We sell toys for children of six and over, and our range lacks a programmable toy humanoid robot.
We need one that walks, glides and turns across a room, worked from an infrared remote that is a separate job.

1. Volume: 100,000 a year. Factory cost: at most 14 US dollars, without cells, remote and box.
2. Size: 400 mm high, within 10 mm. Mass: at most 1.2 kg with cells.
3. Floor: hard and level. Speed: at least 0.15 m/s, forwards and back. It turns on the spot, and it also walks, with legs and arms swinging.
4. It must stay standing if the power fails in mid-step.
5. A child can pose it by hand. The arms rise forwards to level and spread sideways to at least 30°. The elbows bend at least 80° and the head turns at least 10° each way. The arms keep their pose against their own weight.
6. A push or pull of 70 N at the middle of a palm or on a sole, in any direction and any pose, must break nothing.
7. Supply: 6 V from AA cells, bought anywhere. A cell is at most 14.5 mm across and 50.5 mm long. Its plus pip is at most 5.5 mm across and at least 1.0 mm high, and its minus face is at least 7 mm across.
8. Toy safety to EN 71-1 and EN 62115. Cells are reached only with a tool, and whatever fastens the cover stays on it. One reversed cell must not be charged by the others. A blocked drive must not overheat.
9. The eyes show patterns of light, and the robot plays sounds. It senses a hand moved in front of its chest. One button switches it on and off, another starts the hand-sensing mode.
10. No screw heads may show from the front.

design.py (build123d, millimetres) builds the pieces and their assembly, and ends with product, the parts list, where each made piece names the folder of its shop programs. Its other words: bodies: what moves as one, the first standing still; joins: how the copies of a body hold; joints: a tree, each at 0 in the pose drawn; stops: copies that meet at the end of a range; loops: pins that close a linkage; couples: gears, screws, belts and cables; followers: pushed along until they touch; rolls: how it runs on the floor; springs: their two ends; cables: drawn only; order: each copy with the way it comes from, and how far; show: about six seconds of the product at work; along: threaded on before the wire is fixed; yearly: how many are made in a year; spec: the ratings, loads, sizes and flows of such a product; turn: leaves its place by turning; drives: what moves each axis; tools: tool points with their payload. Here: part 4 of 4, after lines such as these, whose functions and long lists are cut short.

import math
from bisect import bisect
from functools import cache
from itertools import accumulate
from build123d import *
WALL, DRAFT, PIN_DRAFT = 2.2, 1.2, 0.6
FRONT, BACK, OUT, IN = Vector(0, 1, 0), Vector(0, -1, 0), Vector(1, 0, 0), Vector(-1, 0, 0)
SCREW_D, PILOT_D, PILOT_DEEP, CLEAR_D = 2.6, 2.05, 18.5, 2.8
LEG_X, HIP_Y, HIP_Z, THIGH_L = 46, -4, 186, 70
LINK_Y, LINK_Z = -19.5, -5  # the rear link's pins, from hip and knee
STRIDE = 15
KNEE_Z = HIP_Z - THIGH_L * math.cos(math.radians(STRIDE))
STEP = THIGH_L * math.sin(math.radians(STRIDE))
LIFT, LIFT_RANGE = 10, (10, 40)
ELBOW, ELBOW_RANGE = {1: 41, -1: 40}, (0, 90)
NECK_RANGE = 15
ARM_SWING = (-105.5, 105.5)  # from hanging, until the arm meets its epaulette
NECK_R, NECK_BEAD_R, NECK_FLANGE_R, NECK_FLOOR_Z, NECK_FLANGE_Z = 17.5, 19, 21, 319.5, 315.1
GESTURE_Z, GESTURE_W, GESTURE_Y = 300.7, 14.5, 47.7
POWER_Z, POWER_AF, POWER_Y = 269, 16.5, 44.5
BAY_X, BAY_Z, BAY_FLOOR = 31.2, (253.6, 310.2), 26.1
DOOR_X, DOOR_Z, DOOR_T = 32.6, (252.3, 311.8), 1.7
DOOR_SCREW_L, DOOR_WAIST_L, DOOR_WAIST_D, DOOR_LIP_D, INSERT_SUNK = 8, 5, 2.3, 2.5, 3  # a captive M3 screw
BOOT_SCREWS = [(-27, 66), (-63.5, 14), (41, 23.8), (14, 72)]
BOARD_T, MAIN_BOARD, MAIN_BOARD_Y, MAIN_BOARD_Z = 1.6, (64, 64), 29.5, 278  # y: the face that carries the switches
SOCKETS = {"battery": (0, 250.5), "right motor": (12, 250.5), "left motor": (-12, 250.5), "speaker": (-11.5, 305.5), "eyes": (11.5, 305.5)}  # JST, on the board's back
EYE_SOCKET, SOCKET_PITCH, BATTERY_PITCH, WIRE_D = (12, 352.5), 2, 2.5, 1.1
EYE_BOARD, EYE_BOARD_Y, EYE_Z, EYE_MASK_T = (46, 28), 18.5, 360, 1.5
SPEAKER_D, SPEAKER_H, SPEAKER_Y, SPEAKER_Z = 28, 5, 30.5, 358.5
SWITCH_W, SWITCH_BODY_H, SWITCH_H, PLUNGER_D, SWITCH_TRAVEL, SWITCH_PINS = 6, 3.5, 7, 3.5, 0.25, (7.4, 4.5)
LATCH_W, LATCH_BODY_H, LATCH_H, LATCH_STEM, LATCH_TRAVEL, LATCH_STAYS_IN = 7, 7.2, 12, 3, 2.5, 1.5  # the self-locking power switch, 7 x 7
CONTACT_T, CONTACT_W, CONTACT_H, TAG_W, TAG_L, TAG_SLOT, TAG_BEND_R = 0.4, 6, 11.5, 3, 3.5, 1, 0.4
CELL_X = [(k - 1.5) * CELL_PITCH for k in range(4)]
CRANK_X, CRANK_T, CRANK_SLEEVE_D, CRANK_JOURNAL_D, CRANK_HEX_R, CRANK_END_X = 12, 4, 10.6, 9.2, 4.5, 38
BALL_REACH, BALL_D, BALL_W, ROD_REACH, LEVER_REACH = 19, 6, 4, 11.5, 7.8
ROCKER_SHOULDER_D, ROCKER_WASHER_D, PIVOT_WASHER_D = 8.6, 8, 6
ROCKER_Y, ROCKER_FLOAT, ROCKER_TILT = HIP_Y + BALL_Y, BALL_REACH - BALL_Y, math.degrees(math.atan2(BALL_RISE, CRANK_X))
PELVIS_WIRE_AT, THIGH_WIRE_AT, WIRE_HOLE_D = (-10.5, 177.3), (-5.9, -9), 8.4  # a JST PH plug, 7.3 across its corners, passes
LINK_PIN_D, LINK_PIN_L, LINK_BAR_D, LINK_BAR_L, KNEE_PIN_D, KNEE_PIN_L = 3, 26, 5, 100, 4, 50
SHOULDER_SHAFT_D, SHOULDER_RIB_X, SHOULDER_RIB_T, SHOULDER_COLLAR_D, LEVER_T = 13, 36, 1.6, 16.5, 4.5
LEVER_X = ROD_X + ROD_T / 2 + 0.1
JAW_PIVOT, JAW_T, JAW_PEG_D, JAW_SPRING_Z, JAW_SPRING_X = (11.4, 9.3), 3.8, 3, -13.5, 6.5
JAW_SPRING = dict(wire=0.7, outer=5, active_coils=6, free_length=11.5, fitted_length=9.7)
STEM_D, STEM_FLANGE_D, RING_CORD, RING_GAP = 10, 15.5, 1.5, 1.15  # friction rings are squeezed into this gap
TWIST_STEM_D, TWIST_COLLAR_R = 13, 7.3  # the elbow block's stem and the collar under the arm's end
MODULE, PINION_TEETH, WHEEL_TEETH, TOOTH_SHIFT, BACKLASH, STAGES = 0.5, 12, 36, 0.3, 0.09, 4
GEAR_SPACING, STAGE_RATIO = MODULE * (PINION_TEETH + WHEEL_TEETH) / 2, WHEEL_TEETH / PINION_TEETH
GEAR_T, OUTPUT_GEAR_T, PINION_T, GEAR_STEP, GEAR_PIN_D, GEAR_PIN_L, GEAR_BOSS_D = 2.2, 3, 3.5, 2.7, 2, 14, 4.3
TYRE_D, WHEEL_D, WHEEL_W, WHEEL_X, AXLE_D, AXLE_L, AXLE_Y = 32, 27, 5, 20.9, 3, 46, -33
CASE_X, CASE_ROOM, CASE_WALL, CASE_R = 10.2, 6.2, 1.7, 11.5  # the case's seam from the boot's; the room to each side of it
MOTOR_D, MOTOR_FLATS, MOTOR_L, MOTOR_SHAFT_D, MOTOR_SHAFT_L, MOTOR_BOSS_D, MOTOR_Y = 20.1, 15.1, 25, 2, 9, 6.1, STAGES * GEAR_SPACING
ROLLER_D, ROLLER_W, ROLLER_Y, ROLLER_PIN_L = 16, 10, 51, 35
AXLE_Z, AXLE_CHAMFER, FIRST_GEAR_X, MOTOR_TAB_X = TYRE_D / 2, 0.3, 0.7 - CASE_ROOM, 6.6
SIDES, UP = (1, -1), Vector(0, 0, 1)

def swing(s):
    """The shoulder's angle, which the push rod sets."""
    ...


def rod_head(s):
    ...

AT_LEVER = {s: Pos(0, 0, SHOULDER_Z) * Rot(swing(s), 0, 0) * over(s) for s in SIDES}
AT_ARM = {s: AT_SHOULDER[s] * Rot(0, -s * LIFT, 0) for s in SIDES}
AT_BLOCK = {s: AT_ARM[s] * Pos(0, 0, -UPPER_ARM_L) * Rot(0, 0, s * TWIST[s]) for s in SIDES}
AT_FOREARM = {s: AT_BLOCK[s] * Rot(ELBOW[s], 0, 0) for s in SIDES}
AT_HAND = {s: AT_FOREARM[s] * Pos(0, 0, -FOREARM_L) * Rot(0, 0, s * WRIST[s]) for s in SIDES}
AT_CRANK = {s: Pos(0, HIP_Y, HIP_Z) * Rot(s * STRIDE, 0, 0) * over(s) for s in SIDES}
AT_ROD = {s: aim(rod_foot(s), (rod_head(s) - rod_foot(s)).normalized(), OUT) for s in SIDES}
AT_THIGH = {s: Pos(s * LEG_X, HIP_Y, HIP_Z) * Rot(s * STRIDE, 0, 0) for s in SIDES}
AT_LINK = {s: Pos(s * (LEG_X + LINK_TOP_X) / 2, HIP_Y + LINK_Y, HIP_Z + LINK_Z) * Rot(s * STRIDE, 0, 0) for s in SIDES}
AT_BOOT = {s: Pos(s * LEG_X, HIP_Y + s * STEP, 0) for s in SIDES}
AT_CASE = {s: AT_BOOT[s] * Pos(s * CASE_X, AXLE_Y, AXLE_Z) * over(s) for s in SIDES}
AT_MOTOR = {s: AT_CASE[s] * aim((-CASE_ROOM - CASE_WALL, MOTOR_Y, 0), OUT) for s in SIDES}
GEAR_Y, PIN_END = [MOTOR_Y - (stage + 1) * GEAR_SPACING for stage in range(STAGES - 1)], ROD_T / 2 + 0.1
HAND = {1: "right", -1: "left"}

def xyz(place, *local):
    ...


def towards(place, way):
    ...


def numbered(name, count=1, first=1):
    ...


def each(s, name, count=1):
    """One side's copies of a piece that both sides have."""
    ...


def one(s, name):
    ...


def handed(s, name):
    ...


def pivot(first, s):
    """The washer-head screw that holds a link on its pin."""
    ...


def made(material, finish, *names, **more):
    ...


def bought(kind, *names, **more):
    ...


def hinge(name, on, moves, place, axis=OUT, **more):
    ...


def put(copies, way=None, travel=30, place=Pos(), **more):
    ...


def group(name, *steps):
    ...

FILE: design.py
def side_bodies(s):
    bodies = {
        "boot": [handed(s, "boot outer"), handed(s, "boot inner"), *each(s, "Boot screw", len(BOOT_SCREWS)), *each(s, "Case screw", 2), *each(s, "Motor screw", 2), *each(s, "Gear pin", STAGES - 1),
                 *(one(s, name) for name in ("Link pin", "Knee pin", "Roller pin", "Gear case", "Gear case lid", "Motor", "Motor cap"))],
        "lever": [one(s, "Shoulder lever"), one(s, "Rod pin")],
        "shoulder": [one(s, "Shoulder crank"), one(s, "Clutch ring"), pivot(3, s)],
        "upper arm": [handed(s, "arm front"), handed(s, "arm rear"), *each(s, "Arm screw", 2), one(s, "Jaw spring")],
        "jaw": each(s, "Shoulder jaw"),
        "elbow block": [one(s, "Elbow block"), one(s, "Twist ring")],
        "forearm": [one(s, "Forearm outer"), one(s, "Forearm inner"), one(s, "Forearm screw"), one(s, "Elbow screw"), one(s, "Elbow ring"), *each(s, "Screw plug", 3)[:2]],
        "hand": [handed(s, "hand"), handed(s, "thumb"), one(s, "Hand screw"), one(s, "Wrist ring"), each(s, "Screw plug", 3)[2]],
        "push rod": each(s, "Push rod"),
        "thigh": [handed(s, "thigh outer"), handed(s, "thigh inner"), handed(s, "hip cap"), *each(s, "Thigh screw", 2), one(s, "Knee plate"), one(s, "Hip crank"), pivot(1, s)],
        "link": [handed(s, "link")],
        "roller": each(s, "Roller"),
        "rotor": [one(s, "Motor shaft"), one(s, "Motor pinion")],
        **{f"gear {k + 1}": [gear] for k, gear in enumerate(each(s, "Compound gear", STAGES - 1))},
        "axle": [one(s, "Axle"), one(s, "Output gear"), *each(s, "Wheel", 2), *each(s, "Tyre", 2)]}
    return {f"{HAND[s]} {name}": copies for name, copies in bodies.items()}


def side_joins(s):
    return [[one(s, "Ear"), "Head front-1", "glue"],
            *([plug, host, "press"] for plug, host in zip(each(s, "Screw plug", 3), (one(s, "Forearm inner"), one(s, "Forearm inner"), handed(s, "thumb")))),
            [handed(s, "hip cap"), handed(s, "thigh outer"), "press"], [one(s, "Hip clip"), "Hip shaft-1", "snap"], [one(s, "Rod pin"), one(s, "Shoulder lever"), "press"],
            [one(s, "Motor"), one(s, "Gear case"), "press"], [one(s, "Motor pinion"), one(s, "Motor shaft"), "press"], [one(s, "Output gear"), one(s, "Axle"), "press"],
            *([wheel, one(s, "Axle"), "press"] for wheel in each(s, "Wheel", 2)),
            *([tyre, wheel, "press"] for tyre, wheel in zip(each(s, "Tyre", 2), each(s, "Wheel", 2)))]  # the tyres are stretched on


def swing_range(s):
    return [round(end - swing(s), 1) for end in ARM_SWING]


def side_joints(s):
    """The chain starts at the right boot, so that both soles stay on the floor and the body rises over them in mid-stride."""
    h, upward = HAND[s], slice(None, None, -s)
    raised = {f"{h} arm lift": LIFT_RANGE[1] - LIFT}
    return [*[hinge(f"{h} hip", *("torso", f"{h} thigh")[upward], AT_THIGH[s], IN * s, range=sorted((0, -2 * s * STRIDE)), holds_by="load"),
              hinge(f"{h} knee", *(f"{h} thigh", f"{h} boot")[upward], AT_BOOT[s] * Pos(0, 0, KNEE_Z), IN * s, range=sorted((0, 2 * s * STRIDE)))][upward],
            hinge(f"{h} link", "torso", f"{h} link", AT_LINK[s], range=sorted((0, -2 * s * STRIDE))),
            hinge(f"{h} push rod", f"{h} thigh", f"{h} push rod", AT_ROD[s]),
            hinge(f"{h} shoulder", "torso", f"{h} lever", AT_LEVER[s] * Pos(LEVER_X, 0, 0), OUT * s, range=sorted((0, round(swing(-s) - swing(s), 1)))),
            hinge(f"{h} arm swing", f"{h} lever", f"{h} shoulder", AT_LEVER[s] * Pos(LEVER_X + LEVER_T / 2, 0, 0), OUT * s, range=swing_range(s), holds_by=[one(s, "Clutch ring"), one(s, "Shoulder lever")]),
            hinge(f"{h} arm lift", f"{h} shoulder", f"{h} upper arm", AT_ARM[s], BACK * s, range=[end - LIFT for end in LIFT_RANGE], holds_by=[one(s, "Shoulder jaw"), one(s, "Shoulder crank")]),
            hinge(f"{h} jaw", f"{h} upper arm", f"{h} jaw", AT_ARM[s] * Pos(s * JAW_PIVOT[0], 0, JAW_PIVOT[1]), BACK * s, range=[-1, 4]),
            hinge(f"{h} arm twist", f"{h} upper arm", f"{h} elbow block", AT_BLOCK[s], UP * s, holds_by=[one(s, "Twist ring"), handed(s, "arm front")], after=raised),
            hinge(f"{h} elbow", f"{h} elbow block", f"{h} forearm", AT_BLOCK[s], range=[end - ELBOW[s] for end in ELBOW_RANGE], holds_by=[one(s, "Elbow ring"), one(s, "Elbow block")]),
            hinge(f"{h} wrist", f"{h} forearm", f"{h} hand", AT_HAND[s], UP * s, holds_by=[one(s, "Wrist ring"), one(s, "Forearm outer")]),
            hinge(f"{h} wheels", f"{h} boot", f"{h} axle", AT_BOOT[s] * Pos(0, AXLE_Y, AXLE_Z)),
            *(hinge(f"{h} gear {k + 1}", f"{h} boot", f"{h} gear {k + 1}", AT_CASE[s] * Pos(FIRST_GEAR_X + k * GEAR_STEP + GEAR_T, y, 0), OUT * s) for k, y in enumerate(GEAR_Y)),
            hinge(f"{h} rotor", f"{h} boot", f"{h} rotor", AT_MOTOR[s], UP * s),
            hinge(f"{h} roller", f"{h} boot", f"{h} roller", AT_BOOT[s] * Pos(0, ROLLER_Y, ROLLER_D / 2))]


def side_stops(s):
    h = HAND[s]
    return [*({"joint": f"{h} arm lift", "at": end - LIFT, "between": [handed(s, "arm front"), one(s, "Shoulder crank")]} for end in LIFT_RANGE),
            *({"joint": f"{h} elbow", "at": end - ELBOW[s], "between": [one(s, "Forearm outer"), one(s, "Elbow block")]} for end in ELBOW_RANGE),
            {"joint": "neck", "at": s * NECK_RANGE, "between": ["Head rear-1", "Torso rear-1"]},
            *({"joint": f"{h} arm swing", "at": end, "between": [handed(s, f"arm {half}"), f"Torso {half}-1"]} for end, half in zip(swing_range(s), ("rear", "front"))),
            *({"joint": "right hip", "at": end, "between": [handed(s, "thigh inner"), f"Pelvis {h}-1"]} for end in (0, -2 * STRIDE))]


def side_loops(s):
    h = HAND[s]
    return [{"between": [f"{h} link", f"{h} boot"], "at": xyz(AT_BOOT[s], 0, LINK_Y, KNEE_Z + LINK_Z), "axis": [1, 0, 0]},
            {"between": [f"{h} push rod", f"{h} lever"], "at": xyz(Pos(rod_head(s))), "axis": [1, 0, 0]},
            {"between": ["rocker", f"{h} thigh"], "type": "slot", "at": xyz(AT_CRANK[s], CRANK_X, BALL_REACH, 0), "axis": [0, 1, 0], "along": towards(Rot(0, -ROCKER_TILT, 0), OUT)}]


def side_couples(s):
    """From the wheels back to the motor."""
    joints = [f"{HAND[s]} {name}" for name in ("wheels", "gear 3", "gear 2", "gear 1", "rotor")]
    gears = [one(s, "Output gear"), *each(s, "Compound gear", STAGES - 1)[::-1], one(s, "Motor pinion")]
    return [{"follows": joints[k + 1], "drive": joints[k], "ratio": -STAGE_RATIO, "between": [gears[k + 1], gears[k]]} for k in range(STAGES)]


def lead(colour, *runs):
    """A wire through runs of (body, place, points)."""
    marks = [(body, Vector(xyz(place, *point))) for body, place, points in runs for point in points]
    ways = [((b - a).normalized() + (c - b).normalized()) for (_, a), (_, b), (_, c) in zip(marks, marks[1:], marks[2:])]
    ways = [marks[1][1] - marks[0][1], *ways, marks[-1][1] - marks[-2][1]]
    return {"d": WIRE_D, "finish": f"{colour} plastic", "through": [[body, xyz(Pos(point)), xyz(Pos(way.normalized()))] for (body, point), way in zip(marks, ways)]}


def from_socket(name, pin, pitch=SOCKET_PITCH):
    x, z = SOCKETS[name]
    return [(x + pin * pitch, MAIN_BOARD_Y - BOARD_T - out, z) for out in (0, 9)]


def battery_lead(k):
    """160 long, looped in the belly: the back lies beside the front while it is plugged in."""
    loop = [(1.3, 13, 243), (1.3, 21, 229), (1.3, 15, 216), (1.3, -4, 214), (1.3, -25, 218), (2, -31, 231), (5, -20, 239), (10, -11, 246), (17, -13, 255)]
    return lead("red" if k > 0 else "black", ("torso", Pos(), [*from_socket("battery", k / 2, BATTERY_PITCH), *((k * x, y, z) for x, y, z in loop), (-k * CELL_X[0], WALL + 0.6 - BAY_FLOOR, BAY_Z[0] + TAG_L)]))


def motor_lead(s, k):
    """Down the waist, out through the hip, down thigh and boot. k: 1 to the motor's front terminal, -1 to its rear one.

    It is laid in as thigh and boot are closed. Its plug goes through the holes at the hip, and is passed up the waist from the pelvis's open rear window.
    """
    h, gap, (y, z) = HAND[s], 0.7 * k, PELVIS_WIRE_AT
    tab_x, tab_y = s * (CASE_X - CASE_ROOM - CASE_WALL - MOTOR_L - 2), AXLE_Y + MOTOR_Y + k * MOTOR_TAB_X
    return lead("red" if k > 0 else "black",
                ("torso", Pos(), [*from_socket(f"{h} motor", k / 2), (s * 10 + gap, 4, 236), (s * 9 + gap, -11.5, 212), (s * 9 + gap, -12.5, 198), (s * 9 + gap, -14, 186), (s * 14, y - 1, z + gap + 0.5), (s * 24, y, z + gap)]),
                (f"{h} thigh", AT_THIGH[s], [(-s * 12, THIGH_WIRE_AT[0], THIGH_WIRE_AT[1] + gap), (gap - s * 3, 1, -20), (gap, 4, -45), (gap, 7, -THIGH_L), (gap, 5, -THIGH_L - 14)]),
                (f"{h} boot", AT_BOOT[s], [(gap, 3, 92), (gap - s * 5, 3, 68), (-s * 15, tab_y + k * 4, 37), (-s * 22.5, tab_y + k * 8, 24.5), (tab_x, tab_y + k * 5, AXLE_Z + 0.5), (tab_x, tab_y + k * 0.2, AXLE_Z)]))


def eye_lead(k, colour):
    x, z = EYE_SOCKET[0] + k * SOCKET_PITCH, EYE_SOCKET[1]
    return lead(colour, ("torso", Pos(), [*from_socket("eyes", k), (9 + 1.3 * k, 7, 309)]),
                ("head", Pos(), [(8.5 + 1.3 * k, 1, NECK_FLOOR_Z + 5), (x - 2, -1, z - 7), (x, EYE_BOARD_Y - BOARD_T - 9, z), (x, EYE_BOARD_Y - BOARD_T, z)]))


def speaker_lead(k):
    return lead("white", ("torso", Pos(), [*from_socket("speaker", k / 2), (0.7 * k - 9, 6, 309)]),
                ("head", Pos(), [(0.7 * k - 8.5, -2, NECK_FLOOR_Z + 5), (k - 5, -11, 341), (1.5 * k, 3.9 - SPEAKER_Y, SPEAKER_Z - 8.9)]))


def leg_steps(s):
    h, out, inner = HAND[s], OUT * s, IN * s
    gears, wheels, tyres = each(s, "Compound gear", STAGES - 1), each(s, "Wheel", 2), each(s, "Tyre", 2)
    return [group(f"{h} axle", put(one(s, "Axle")), put(one(s, "Output gear"), out, 25)),
            group(f"{h} drive", put(one(s, "Gear case")), put([one(s, "Motor"), one(s, "Motor shaft")], inner), put(one(s, "Motor cap"), inner, 15), put(each(s, "Motor screw", 2), inner, 20),
                  put(one(s, "Motor pinion"), out), put(each(s, "Gear pin", STAGES - 1), out),
                  *(put(gear, out) for gear in gears), put(f"@{h} axle", out, 45), put(one(s, "Gear case lid"), out), put(each(s, "Case screw", 2), out),
                  *(put(name, way, 15) for wheel, tyre, way in zip(wheels, tyres, (out, inner)) for name in (wheel, tyre))),
            group(f"{h} thigh", put(handed(s, "thigh outer")), put(handed(s, "link"), inner), put(one(s, "Knee plate"), inner), put(handed(s, "thigh inner"), inner, 40), put(each(s, "Thigh screw", 2), inner, 40)),
            group(f"{h} leg", put(handed(s, "boot outer")), put([one(s, name) for name in ("Knee pin", "Link pin", "Roller pin")], inner, 40), put(one(s, "Roller"), inner),
                  put(f"@{h} drive", inner, 50), put(f"@{h} thigh", inner, 60), put(handed(s, "boot inner"), inner, 45), put(each(s, "Boot screw", len(BOOT_SCREWS)), inner, 45))]


def arm_steps(s):
    h, inner, fore, arm = HAND[s], IN * s, AT_FOREARM[s], AT_ARM[s]
    return [group(f"{h} hand", put(handed(s, "hand")), put(handed(s, "thumb"), inner, 35, AT_HAND[s]), put(one(s, "Hand screw"), inner, 30, AT_HAND[s]), put(each(s, "Screw plug", 3)[2], inner, 15, AT_HAND[s]), put(one(s, "Wrist ring"), in_place="opened")),
            group(f"{h} block", put(one(s, "Elbow block")), put(one(s, "Twist ring"), in_place="opened")),
            group(f"{h} forearm", put(one(s, "Forearm outer")), put(f"@{h} block", inner, 30, fore), put(one(s, "Elbow ring"), inner, 15, fore), put(f"@{h} hand", inner, 30, fore),
                  put(one(s, "Forearm inner"), inner, 35, fore), put([one(s, "Forearm screw"), one(s, "Elbow screw")], inner, 30, fore), put(each(s, "Screw plug", 3)[:2], inner, 25, fore)),
            group(f"{h} jaw", put(one(s, "Shoulder jaw")), put(one(s, "Jaw spring"), OUT * s, 10, arm)),
            group(f"{h} shoulder", put(one(s, "Shoulder crank")), *(put(copy, inner, 20) for copy in (one(s, "Clutch ring"), one(s, "Shoulder lever"), pivot(3, s)))),
            group(f"{h} arm", put(handed(s, "arm front")), *(put(f"@{h} {name}", BACK, 30, arm) for name in ("jaw", "forearm", "shoulder")),
                  put(handed(s, "arm rear"), BACK, 35, arm), put(each(s, "Arm screw", 2), BACK, 30, arm))]


def linkage_steps(s):
    return group(f"{HAND[s]} linkage", put(one(s, "Hip crank")), put(one(s, "Push rod"), OUT * s, 30), put(pivot(1, s), OUT * s, 25))


# The 130 motor at 6 V: 12500 rpm free, 0.7 mN m at best efficiency, 3.6 mN m and 1 A at standstill. Each gear stage passes on 90%.
GEARING = STAGE_RATIO ** STAGES
WHEEL_DRIVE = {"rated": round(0.0007 * GEARING * 0.9 ** STAGES, 3), "peak": round(0.0036 * GEARING * 0.9 ** STAGES, 2), "speed": round(0.8 * 12500 * 6 / GEARING, -1)}
MOTOR, SWITCH = "small brushed DC motor 130, 6 V, 12500 rpm", "tactile switch 6 x 6 x 7, surface mount, 1.6 N"
WASHER_SCREW = {"material": "steel", "finish": "zinc steel", "threads": [{"male": True, "d": SCREW_D, "pitch": -1.17, "from": [0, 0, 0], "to": [0, 0, -8]}]}
LATCH = "PCB latching push switch 7 x 7, self-locking"
BUTTONS = {"power button": ("Power switch-1", "Power switch stem-1", [0, MAIN_BOARD_Y + LATCH_H, POWER_Z], LATCH_TRAVEL),  # switch, stem, its end, travel
           "gesture button": ("Switch-1", "Switch plunger-1", [0, MAIN_BOARD_Y + SWITCH_H, GESTURE_Z], SWITCH_TRAVEL)}

product = {
    "name": "Programmable toy humanoid robot",
    "yearly": 100000,
    "pieces": {
        **made("ABS", "white plastic", "Torso front", "Torso rear", "Battery door", "Gesture button", "Head front", "Head rear", "Pelvis right", "Pelvis left", "Pelvis front cover", "Pelvis rear cover",
               "Forearm outer", "Forearm inner", "Screw plug",
               *(f"{side} {name}" for side in ("Right", "Left") for name in ("arm front", "arm rear", "hand", "thumb", "thigh outer", "thigh inner", "hip cap", "boot outer", "boot inner"))),
        **made("ABS", "#2b9fcf plastic", "Power button"),
        **made("ABS", "#c4c6c8 plastic", "Ear", "Knee plate"),
        **made("ABS", "black plastic", "Sensor baffle", "Eye mask"),
        **made("PC", "#101216 plastic", "Visor"),
        **made("acetal (POM)", "#f1efe6 plastic", "Rocker", "Hip crank", "Push rod", "Shoulder lever", "Shoulder crank", "Shoulder jaw", "Motor pinion", "Compound gear", "Output gear", "Roller",
               "Gear case", "Gear case lid", "Motor cap", "Bearing cap", "Wheel"),
        **made("acetal (POM)", "white plastic", "Elbow block", "Right link", "Left link"),
        **made("TPE", "black rubber", "Tyre"),
        **made("spring steel", "nickel", "Hip shaft"),
        **made("cold-heading steel C10C", "nickel", "Axle", "Rod pin"),
        **made("brass C260", "nickel", "Bridge contact", "End contact", set=True),
        **made("spring steel", "steel", "Jaw spring"),
        **made("spring steel", "nickel", "Cell spring"),
        **made("FR4", "green", "Main board", "Eye board"),
        **bought("TAPPING 2.6x10", *(f"{name} screw" for name in ("Torso", "Head", "Pelvis", "Cover", "Arm", "Forearm", "Hand", "Thigh", "Boot", "Eye"))),
        **bought("TAPPING 2.6x8", "Board screw", "Case screw", "Motor screw"), **bought("TAPPING 2.6x16", "Elbow screw", "Bearing screw"),
        **bought("washer-head tapping screw 2.6 x 8", "Pivot screw", grams=0.6, **WASHER_SCREW),
        **bought(f"washer-head tapping screw 2.6 x 8, {ROCKER_WASHER_D} mm washer", "Rocker screw", grams=0.7, **WASHER_SCREW),
        **bought("captive pan-head screw M3 x 8, waisted shank", "Door screw", material="steel", finish="zinc steel", grams=0.7,
                 threads=[{"male": True, "d": 3, "pitch": 0.5, "from": [0, 0, -DOOR_WAIST_L], "to": [0, 0, -DOOR_SCREW_L]}]),
        **bought("INSERT M3x4", "Door insert"), **bought("DIN6799 3.2", "Hip clip"),
        **bought(f"ISO2338 {LINK_PIN_D}x{LINK_PIN_L}", "Link pin"), **bought(f"ISO2338 {LINK_BAR_D}x{LINK_BAR_L}", "Link bar"), **bought(f"ISO2338 {KNEE_PIN_D}x{KNEE_PIN_L}", "Knee pin"),
        **bought(f"ISO2338 {AXLE_D}x{ROLLER_PIN_L}", "Roller pin"), **bought(f"ISO2338 {GEAR_PIN_D}x{GEAR_PIN_L}", "Gear pin"),
        **bought("ORING 35x2.5", "Neck ring"), **bought(f"ORING {TWIST_STEM_D}x{RING_CORD}", "Twist ring"), **bought("ORING 10x1.5", "Clutch ring", "Wrist ring"), **bought("ORING 6x1.5", "Elbow ring"),
        **bought("CELL AA", "Cell"),
        **bought("self-adhesive TPE foam strip 56 x 8 x 4", "Foam strip", material="TPE", finish="black rubber", grams=0.2),
        **bought(MOTOR, "Motor", material="steel", finish="zinc steel", grams=16.6), **bought(MOTOR, "Motor shaft", material="steel", finish="steel", grams=0.27),
        **bought(SWITCH, "Switch", material="pa6", finish="black plastic", grams=0.25), **bought(SWITCH, "Switch plunger", material="pom", finish="grey plastic", grams=0.058),
        **bought(LATCH, "Power switch", material="pa66", finish="black plastic", grams=0.6), **bought(LATCH, "Power switch stem", material="pom", finish="white plastic", grams=0.09),
        **bought("toy speaker 28 mm, 8 ohm, 0.5 W", "Speaker", material="steel", finish="zinc steel", grams=5.4)},
    "bodies": {
        **side_bodies(1), **side_bodies(-1),
        "torso": [*numbered("Torso screw", 4), *numbered("Bridge contact", 3), *numbered("End contact", 2), *numbered("Cell spring", 4), *numbered("Cell", 4), *numbered("Board screw", 4),
                  *(copy for name in ("Pelvis screw", "Hip clip", "Bearing cap") for copy in numbered(name, 2)), *numbered("Bearing screw", 4), "Rocker screw-1",
                  *(f"{name}-1" for name in ("Torso front", "Torso rear", "Battery door", "Foam strip", "Door insert", "Door screw", "Main board", "Power switch", "Switch", "Sensor baffle",
                                             "Pelvis right", "Pelvis left", "Pelvis front cover", "Pelvis rear cover", "Cover screw", "Link bar", "Hip shaft"))],  # the hip shaft floats in both cranks
        "head": ["Head front-1", "Head rear-1", "Visor-1", "Eye mask-1", "Eye board-1", "Speaker-1", "Neck ring-1", *numbered("Ear", 2), *numbered("Head screw", 2), *numbered("Eye screw", 2)],
        "rocker": ["Rocker-1"],
        **{name: [f"{name.capitalize()}-1", plunger] for name, (_, plunger, *_) in BUTTONS.items()}},
    "joins": [
        ["Foam strip-1", "Battery door-1", "glue"], ["Visor-1", "Head front-1", "glue"], ["Speaker-1", "Head rear-1", "glue"], ["Sensor baffle-1", "Torso front-1", "glue"], ["Link bar-1", "Pelvis right-1", "press"],
        ["Door insert-1", "Torso rear-1", "press"],  # it is knurled, and pressed in hot
        *([contact, "Torso rear-1", "stake"] for contact in numbered("Bridge contact", 3) + numbered("End contact", 2)),  # their tags are bent over behind the bay
        *([spring, contact, "solder"] for spring, contact in zip(numbered("Cell spring", 4), ("End contact-1", *numbered("Bridge contact", 3)))),
        *(join for name, (switch, plunger, *_) in BUTTONS.items() for join in ([switch, "Main board-1", "solder"], [f"{name.capitalize()}-1", plunger, "press"])),
        *side_joins(1), *side_joins(-1)],
    "joints": [
        *side_joints(1), *side_joints(-1),
        hinge("neck", "torso", "head", Pos(0, 0, NECK_FLOOR_Z - WALL / 2), UP, range=[-NECK_RANGE, NECK_RANGE], holds_by=["Neck ring-1", "Torso front-1"]),
        {"name": "rocker", "type": "turn-slide", "on": "torso", "moves": "rocker", "at": [0, ROCKER_Y, HIP_Z], "axis": [0, 1, 0], "range": {"turn": [0, 2 * ROCKER_TILT], "slide": [0, ROCKER_FLOAT]}},
        *({"name": name, "type": "slide", "on": "torso", "moves": name, "at": at, "axis": [0, -1, 0], "range": [0, travel]} for name, (*_, at, travel) in BUTTONS.items())],
    "stops": [*side_stops(1), *side_stops(-1)],
    "loops": [*side_loops(1), *side_loops(-1)],
    "couples": [*side_couples(1), *side_couples(-1)],
    "followers": [{"joint": f"{HAND[s]} jaw", "between": [one(s, "Shoulder jaw"), one(s, "Shoulder crank")], "toward": -1} for s in SIDES],
    "springs": [{"copy": one(s, "Jaw spring"), "from": [f"{HAND[s]} jaw", xyz(AT_ARM[s], s * JAW_SPRING_X, 0, JAW_SPRING_Z)],
                 "to": [f"{HAND[s]} upper arm", xyz(AT_ARM[s], s * (JAW_SPRING_X + JAW_SPRING["fitted_length"]), 0, JAW_SPRING_Z)]} for s in SIDES],
    "drives": [{"joint": f"{HAND[s]} wheels", "by": [one(s, "Motor"), one(s, "Motor shaft")], **WHEEL_DRIVE} for s in SIDES],
    "rolls": {"along": [0, 1, 0], "wheels": [wheel for s in SIDES for wheel in ([f"{HAND[s]} wheels", *each(s, "Tyre", 2)], [f"{HAND[s]} roller", one(s, "Roller")])]},
    "tools": [{"on": handed(s, "hand"), "at": xyz(AT_HAND[s], -s * 5, 0, -30), "payload_kg": 0} for s in SIDES],
    # Rails
    #   VBAT  6 V from four AA cells in series, 2.2 A at most: red and black leads to J1
    #   VM    6 V behind a resettable fuse and two transistors that the self-locking power switch turns on: both motor bridges and the speaker.
    #         Letting the switch out cuts the drives, whatever the controller does; one transistor blocks reversed cells
    #   +3V3  from VM through a diode, 470 uF and a low-dropout regulator, 0.1 A: controller, sound memory, infrared parts, eye board.
    #         With half-used cells (5 V, 1.3 ohm) it stays over 3 V when both motors start, and the capacitor bridges the 7 ms dip of a reversal
    # Loads and inputs
    #   right motor, 1 A at standstill: a bridge of four MOSFETs (4 A), its own resettable fuse of 0.35 A, J2, a pair down the right leg
    #   left motor, 1 A at standstill: a second bridge and fuse, J3, a pair down the left leg
    #   speaker, 8 ohm, 0.2 A: Q11, J4, a pair through the neck
    #   eye board, 18 lamps, 45 mA: J5, three wires through the neck (+3V3, data, ground)
    #   two infrared emitters, the receiver and both switches sit on the main board
    # All wires are 26 AWG (2.2 A) and end in keyed JST plugs: XH (3 A) from the cells, PH (2 A) elsewhere. There are no brakes or encoders: moves are timed.
    "cables": [*(battery_lead(k) for k in SIDES), *(motor_lead(s, k) for s in SIDES for k in SIDES), *(speaker_lead(k) for k in SIDES),
               *(eye_lead(k, colour) for k, colour in zip((-1, 0, 1), ("black", "yellow", "red")))],

    "order": [
        *leg_steps(1), *leg_steps(-1), *arm_steps(1), *arm_steps(-1), linkage_steps(1), linkage_steps(-1),
        group("front cover", put("Pelvis front cover-1"), put("Rocker-1", BACK), put("Rocker screw-1", BACK)),
        group("hips", put("Hip shaft-1"), *(put(f"@{HAND[s]} linkage", OUT * s, 70) for s in SIDES), put("@front cover", FRONT), *(put(f"Pelvis {HAND[s]}-1", OUT * s, 70) for s in SIDES),
              put(numbered("Pelvis screw", 2), IN, 40), put("Link bar-1", IN, 90),
              *(step for s in SIDES for step in (
                  put(f"@{HAND[s]} leg", OUT * s, 50), put(one(s, "Hip clip"), path=[towards(AT_THIGH[s], UP * -6.5), towards(AT_THIGH[s], OUT * s * 25)]), put(handed(s, "hip cap"), OUT * s, 20))),
              put("Pelvis rear cover-1", BACK, 50), put("Cover screw-1", BACK, 55)),
        group("face", put("Visor-1"), put("Eye mask-1", BACK), put("Eye board-1", BACK), put(numbered("Eye screw", 2), BACK)),
        group("back of head", put("Head rear-1"), put("Speaker-1", FRONT, 40)),
        group("head", put("Head front-1"), put("@face", BACK, 45), put("@back of head", BACK), put(numbered("Head screw", 2), BACK, 40),
              *(put(one(s, "Ear"), OUT * s, 15) for s in SIDES), put("Neck ring-1", in_place="opened")),
        group("board", put("Main board-1"), *(step for name, (switch, plunger, *_) in BUTTONS.items() for step in (put([switch, plunger], FRONT), put(f"{name.capitalize()}-1", FRONT)))),
        *(group(f"contact {k + 1}", put(contact), put(f"Cell spring-{k + 1}", UP * (-1) ** k, 10)) for k, contact in enumerate(("End contact-1", *numbered("Bridge contact", 3)))),
        group("back", put("Torso rear-1"), put("Door insert-1", BACK, 15), *(put(f"@contact {k + 1}", BACK, 40) for k in range(4)), put("End contact-2", BACK, 40)),
        group("door", put("Battery door-1"), put("Foam strip-1", FRONT, 15)),
        put("Torso front-1"), put("Sensor baffle-1", BACK, 50), put("@board", BACK, 55), put(numbered("Board screw", 4), BACK, 45),
        *(step for s in SIDES for step in (put(f"@{HAND[s]} arm", BACK, 120), put(one(s, "Bearing cap"), BACK, 20), put(each(s, "Bearing screw", 2), BACK, 20))),
        put("@hips", BACK, 160), *(put(one(s, "Rod pin"), IN * s, 10) for s in SIDES), put("@head", BACK, 50),
        put("@back", BACK, 90), put(numbered("Torso screw", 4), BACK, 45), put(numbered("Cell", 4), BACK, 35),
        put("@door", Vector(0, -0.85, -0.53), 20, turn={"at": [0, -45.6, DOOR_Z[1]], "axis": [1, 0, 0], "angle": -5}), put("Door screw-1", BACK, 15)],
    # Neck, arm swing, lift, twist, elbows and wrists are set by hand
    "show": [
        {"move": {"power button": LATCH_TRAVEL}, "seconds": 0.2}, {"move": {"power button": LATCH_STAYS_IN}, "light": True, "seconds": 0.2},
        *({"move": {"right hip": -2 * STRIDE * (k % 2), "roll": round(4 * STEP * (k // 2))}, "seconds": 0.7} for k in range(1, 5)),
        {"move": {"roll": 300, "neck": NECK_RANGE, **{f"{HAND[s]} {name}": to for s in SIDES for name, to in (("arm lift", LIFT_RANGE[1] - LIFT), ("elbow", ELBOW_RANGE[1] - ELBOW[s]))},
                  **{f"{HAND[s]} arm swing": round(to - swing(s)) for s, to in ((1, 90), (-1, 60))}}, "seconds": 1.2},
        {"move": {"neck": -NECK_RANGE, **{f"{HAND[s]} {name}": to for s in SIDES for name, to in (("arm twist", -45), ("elbow", 20), ("wrist", 90))}}, "seconds": 1},
        {"move": {"neck": 0, **{f"{HAND[s]} {name}": 0 for s in SIDES for name in ("arm swing", "arm lift", "arm twist", "elbow", "wrist")}}, "seconds": 1}],
    "spec": {"size": [None, None, 400], "volts": 6, "grams": 1000},
}
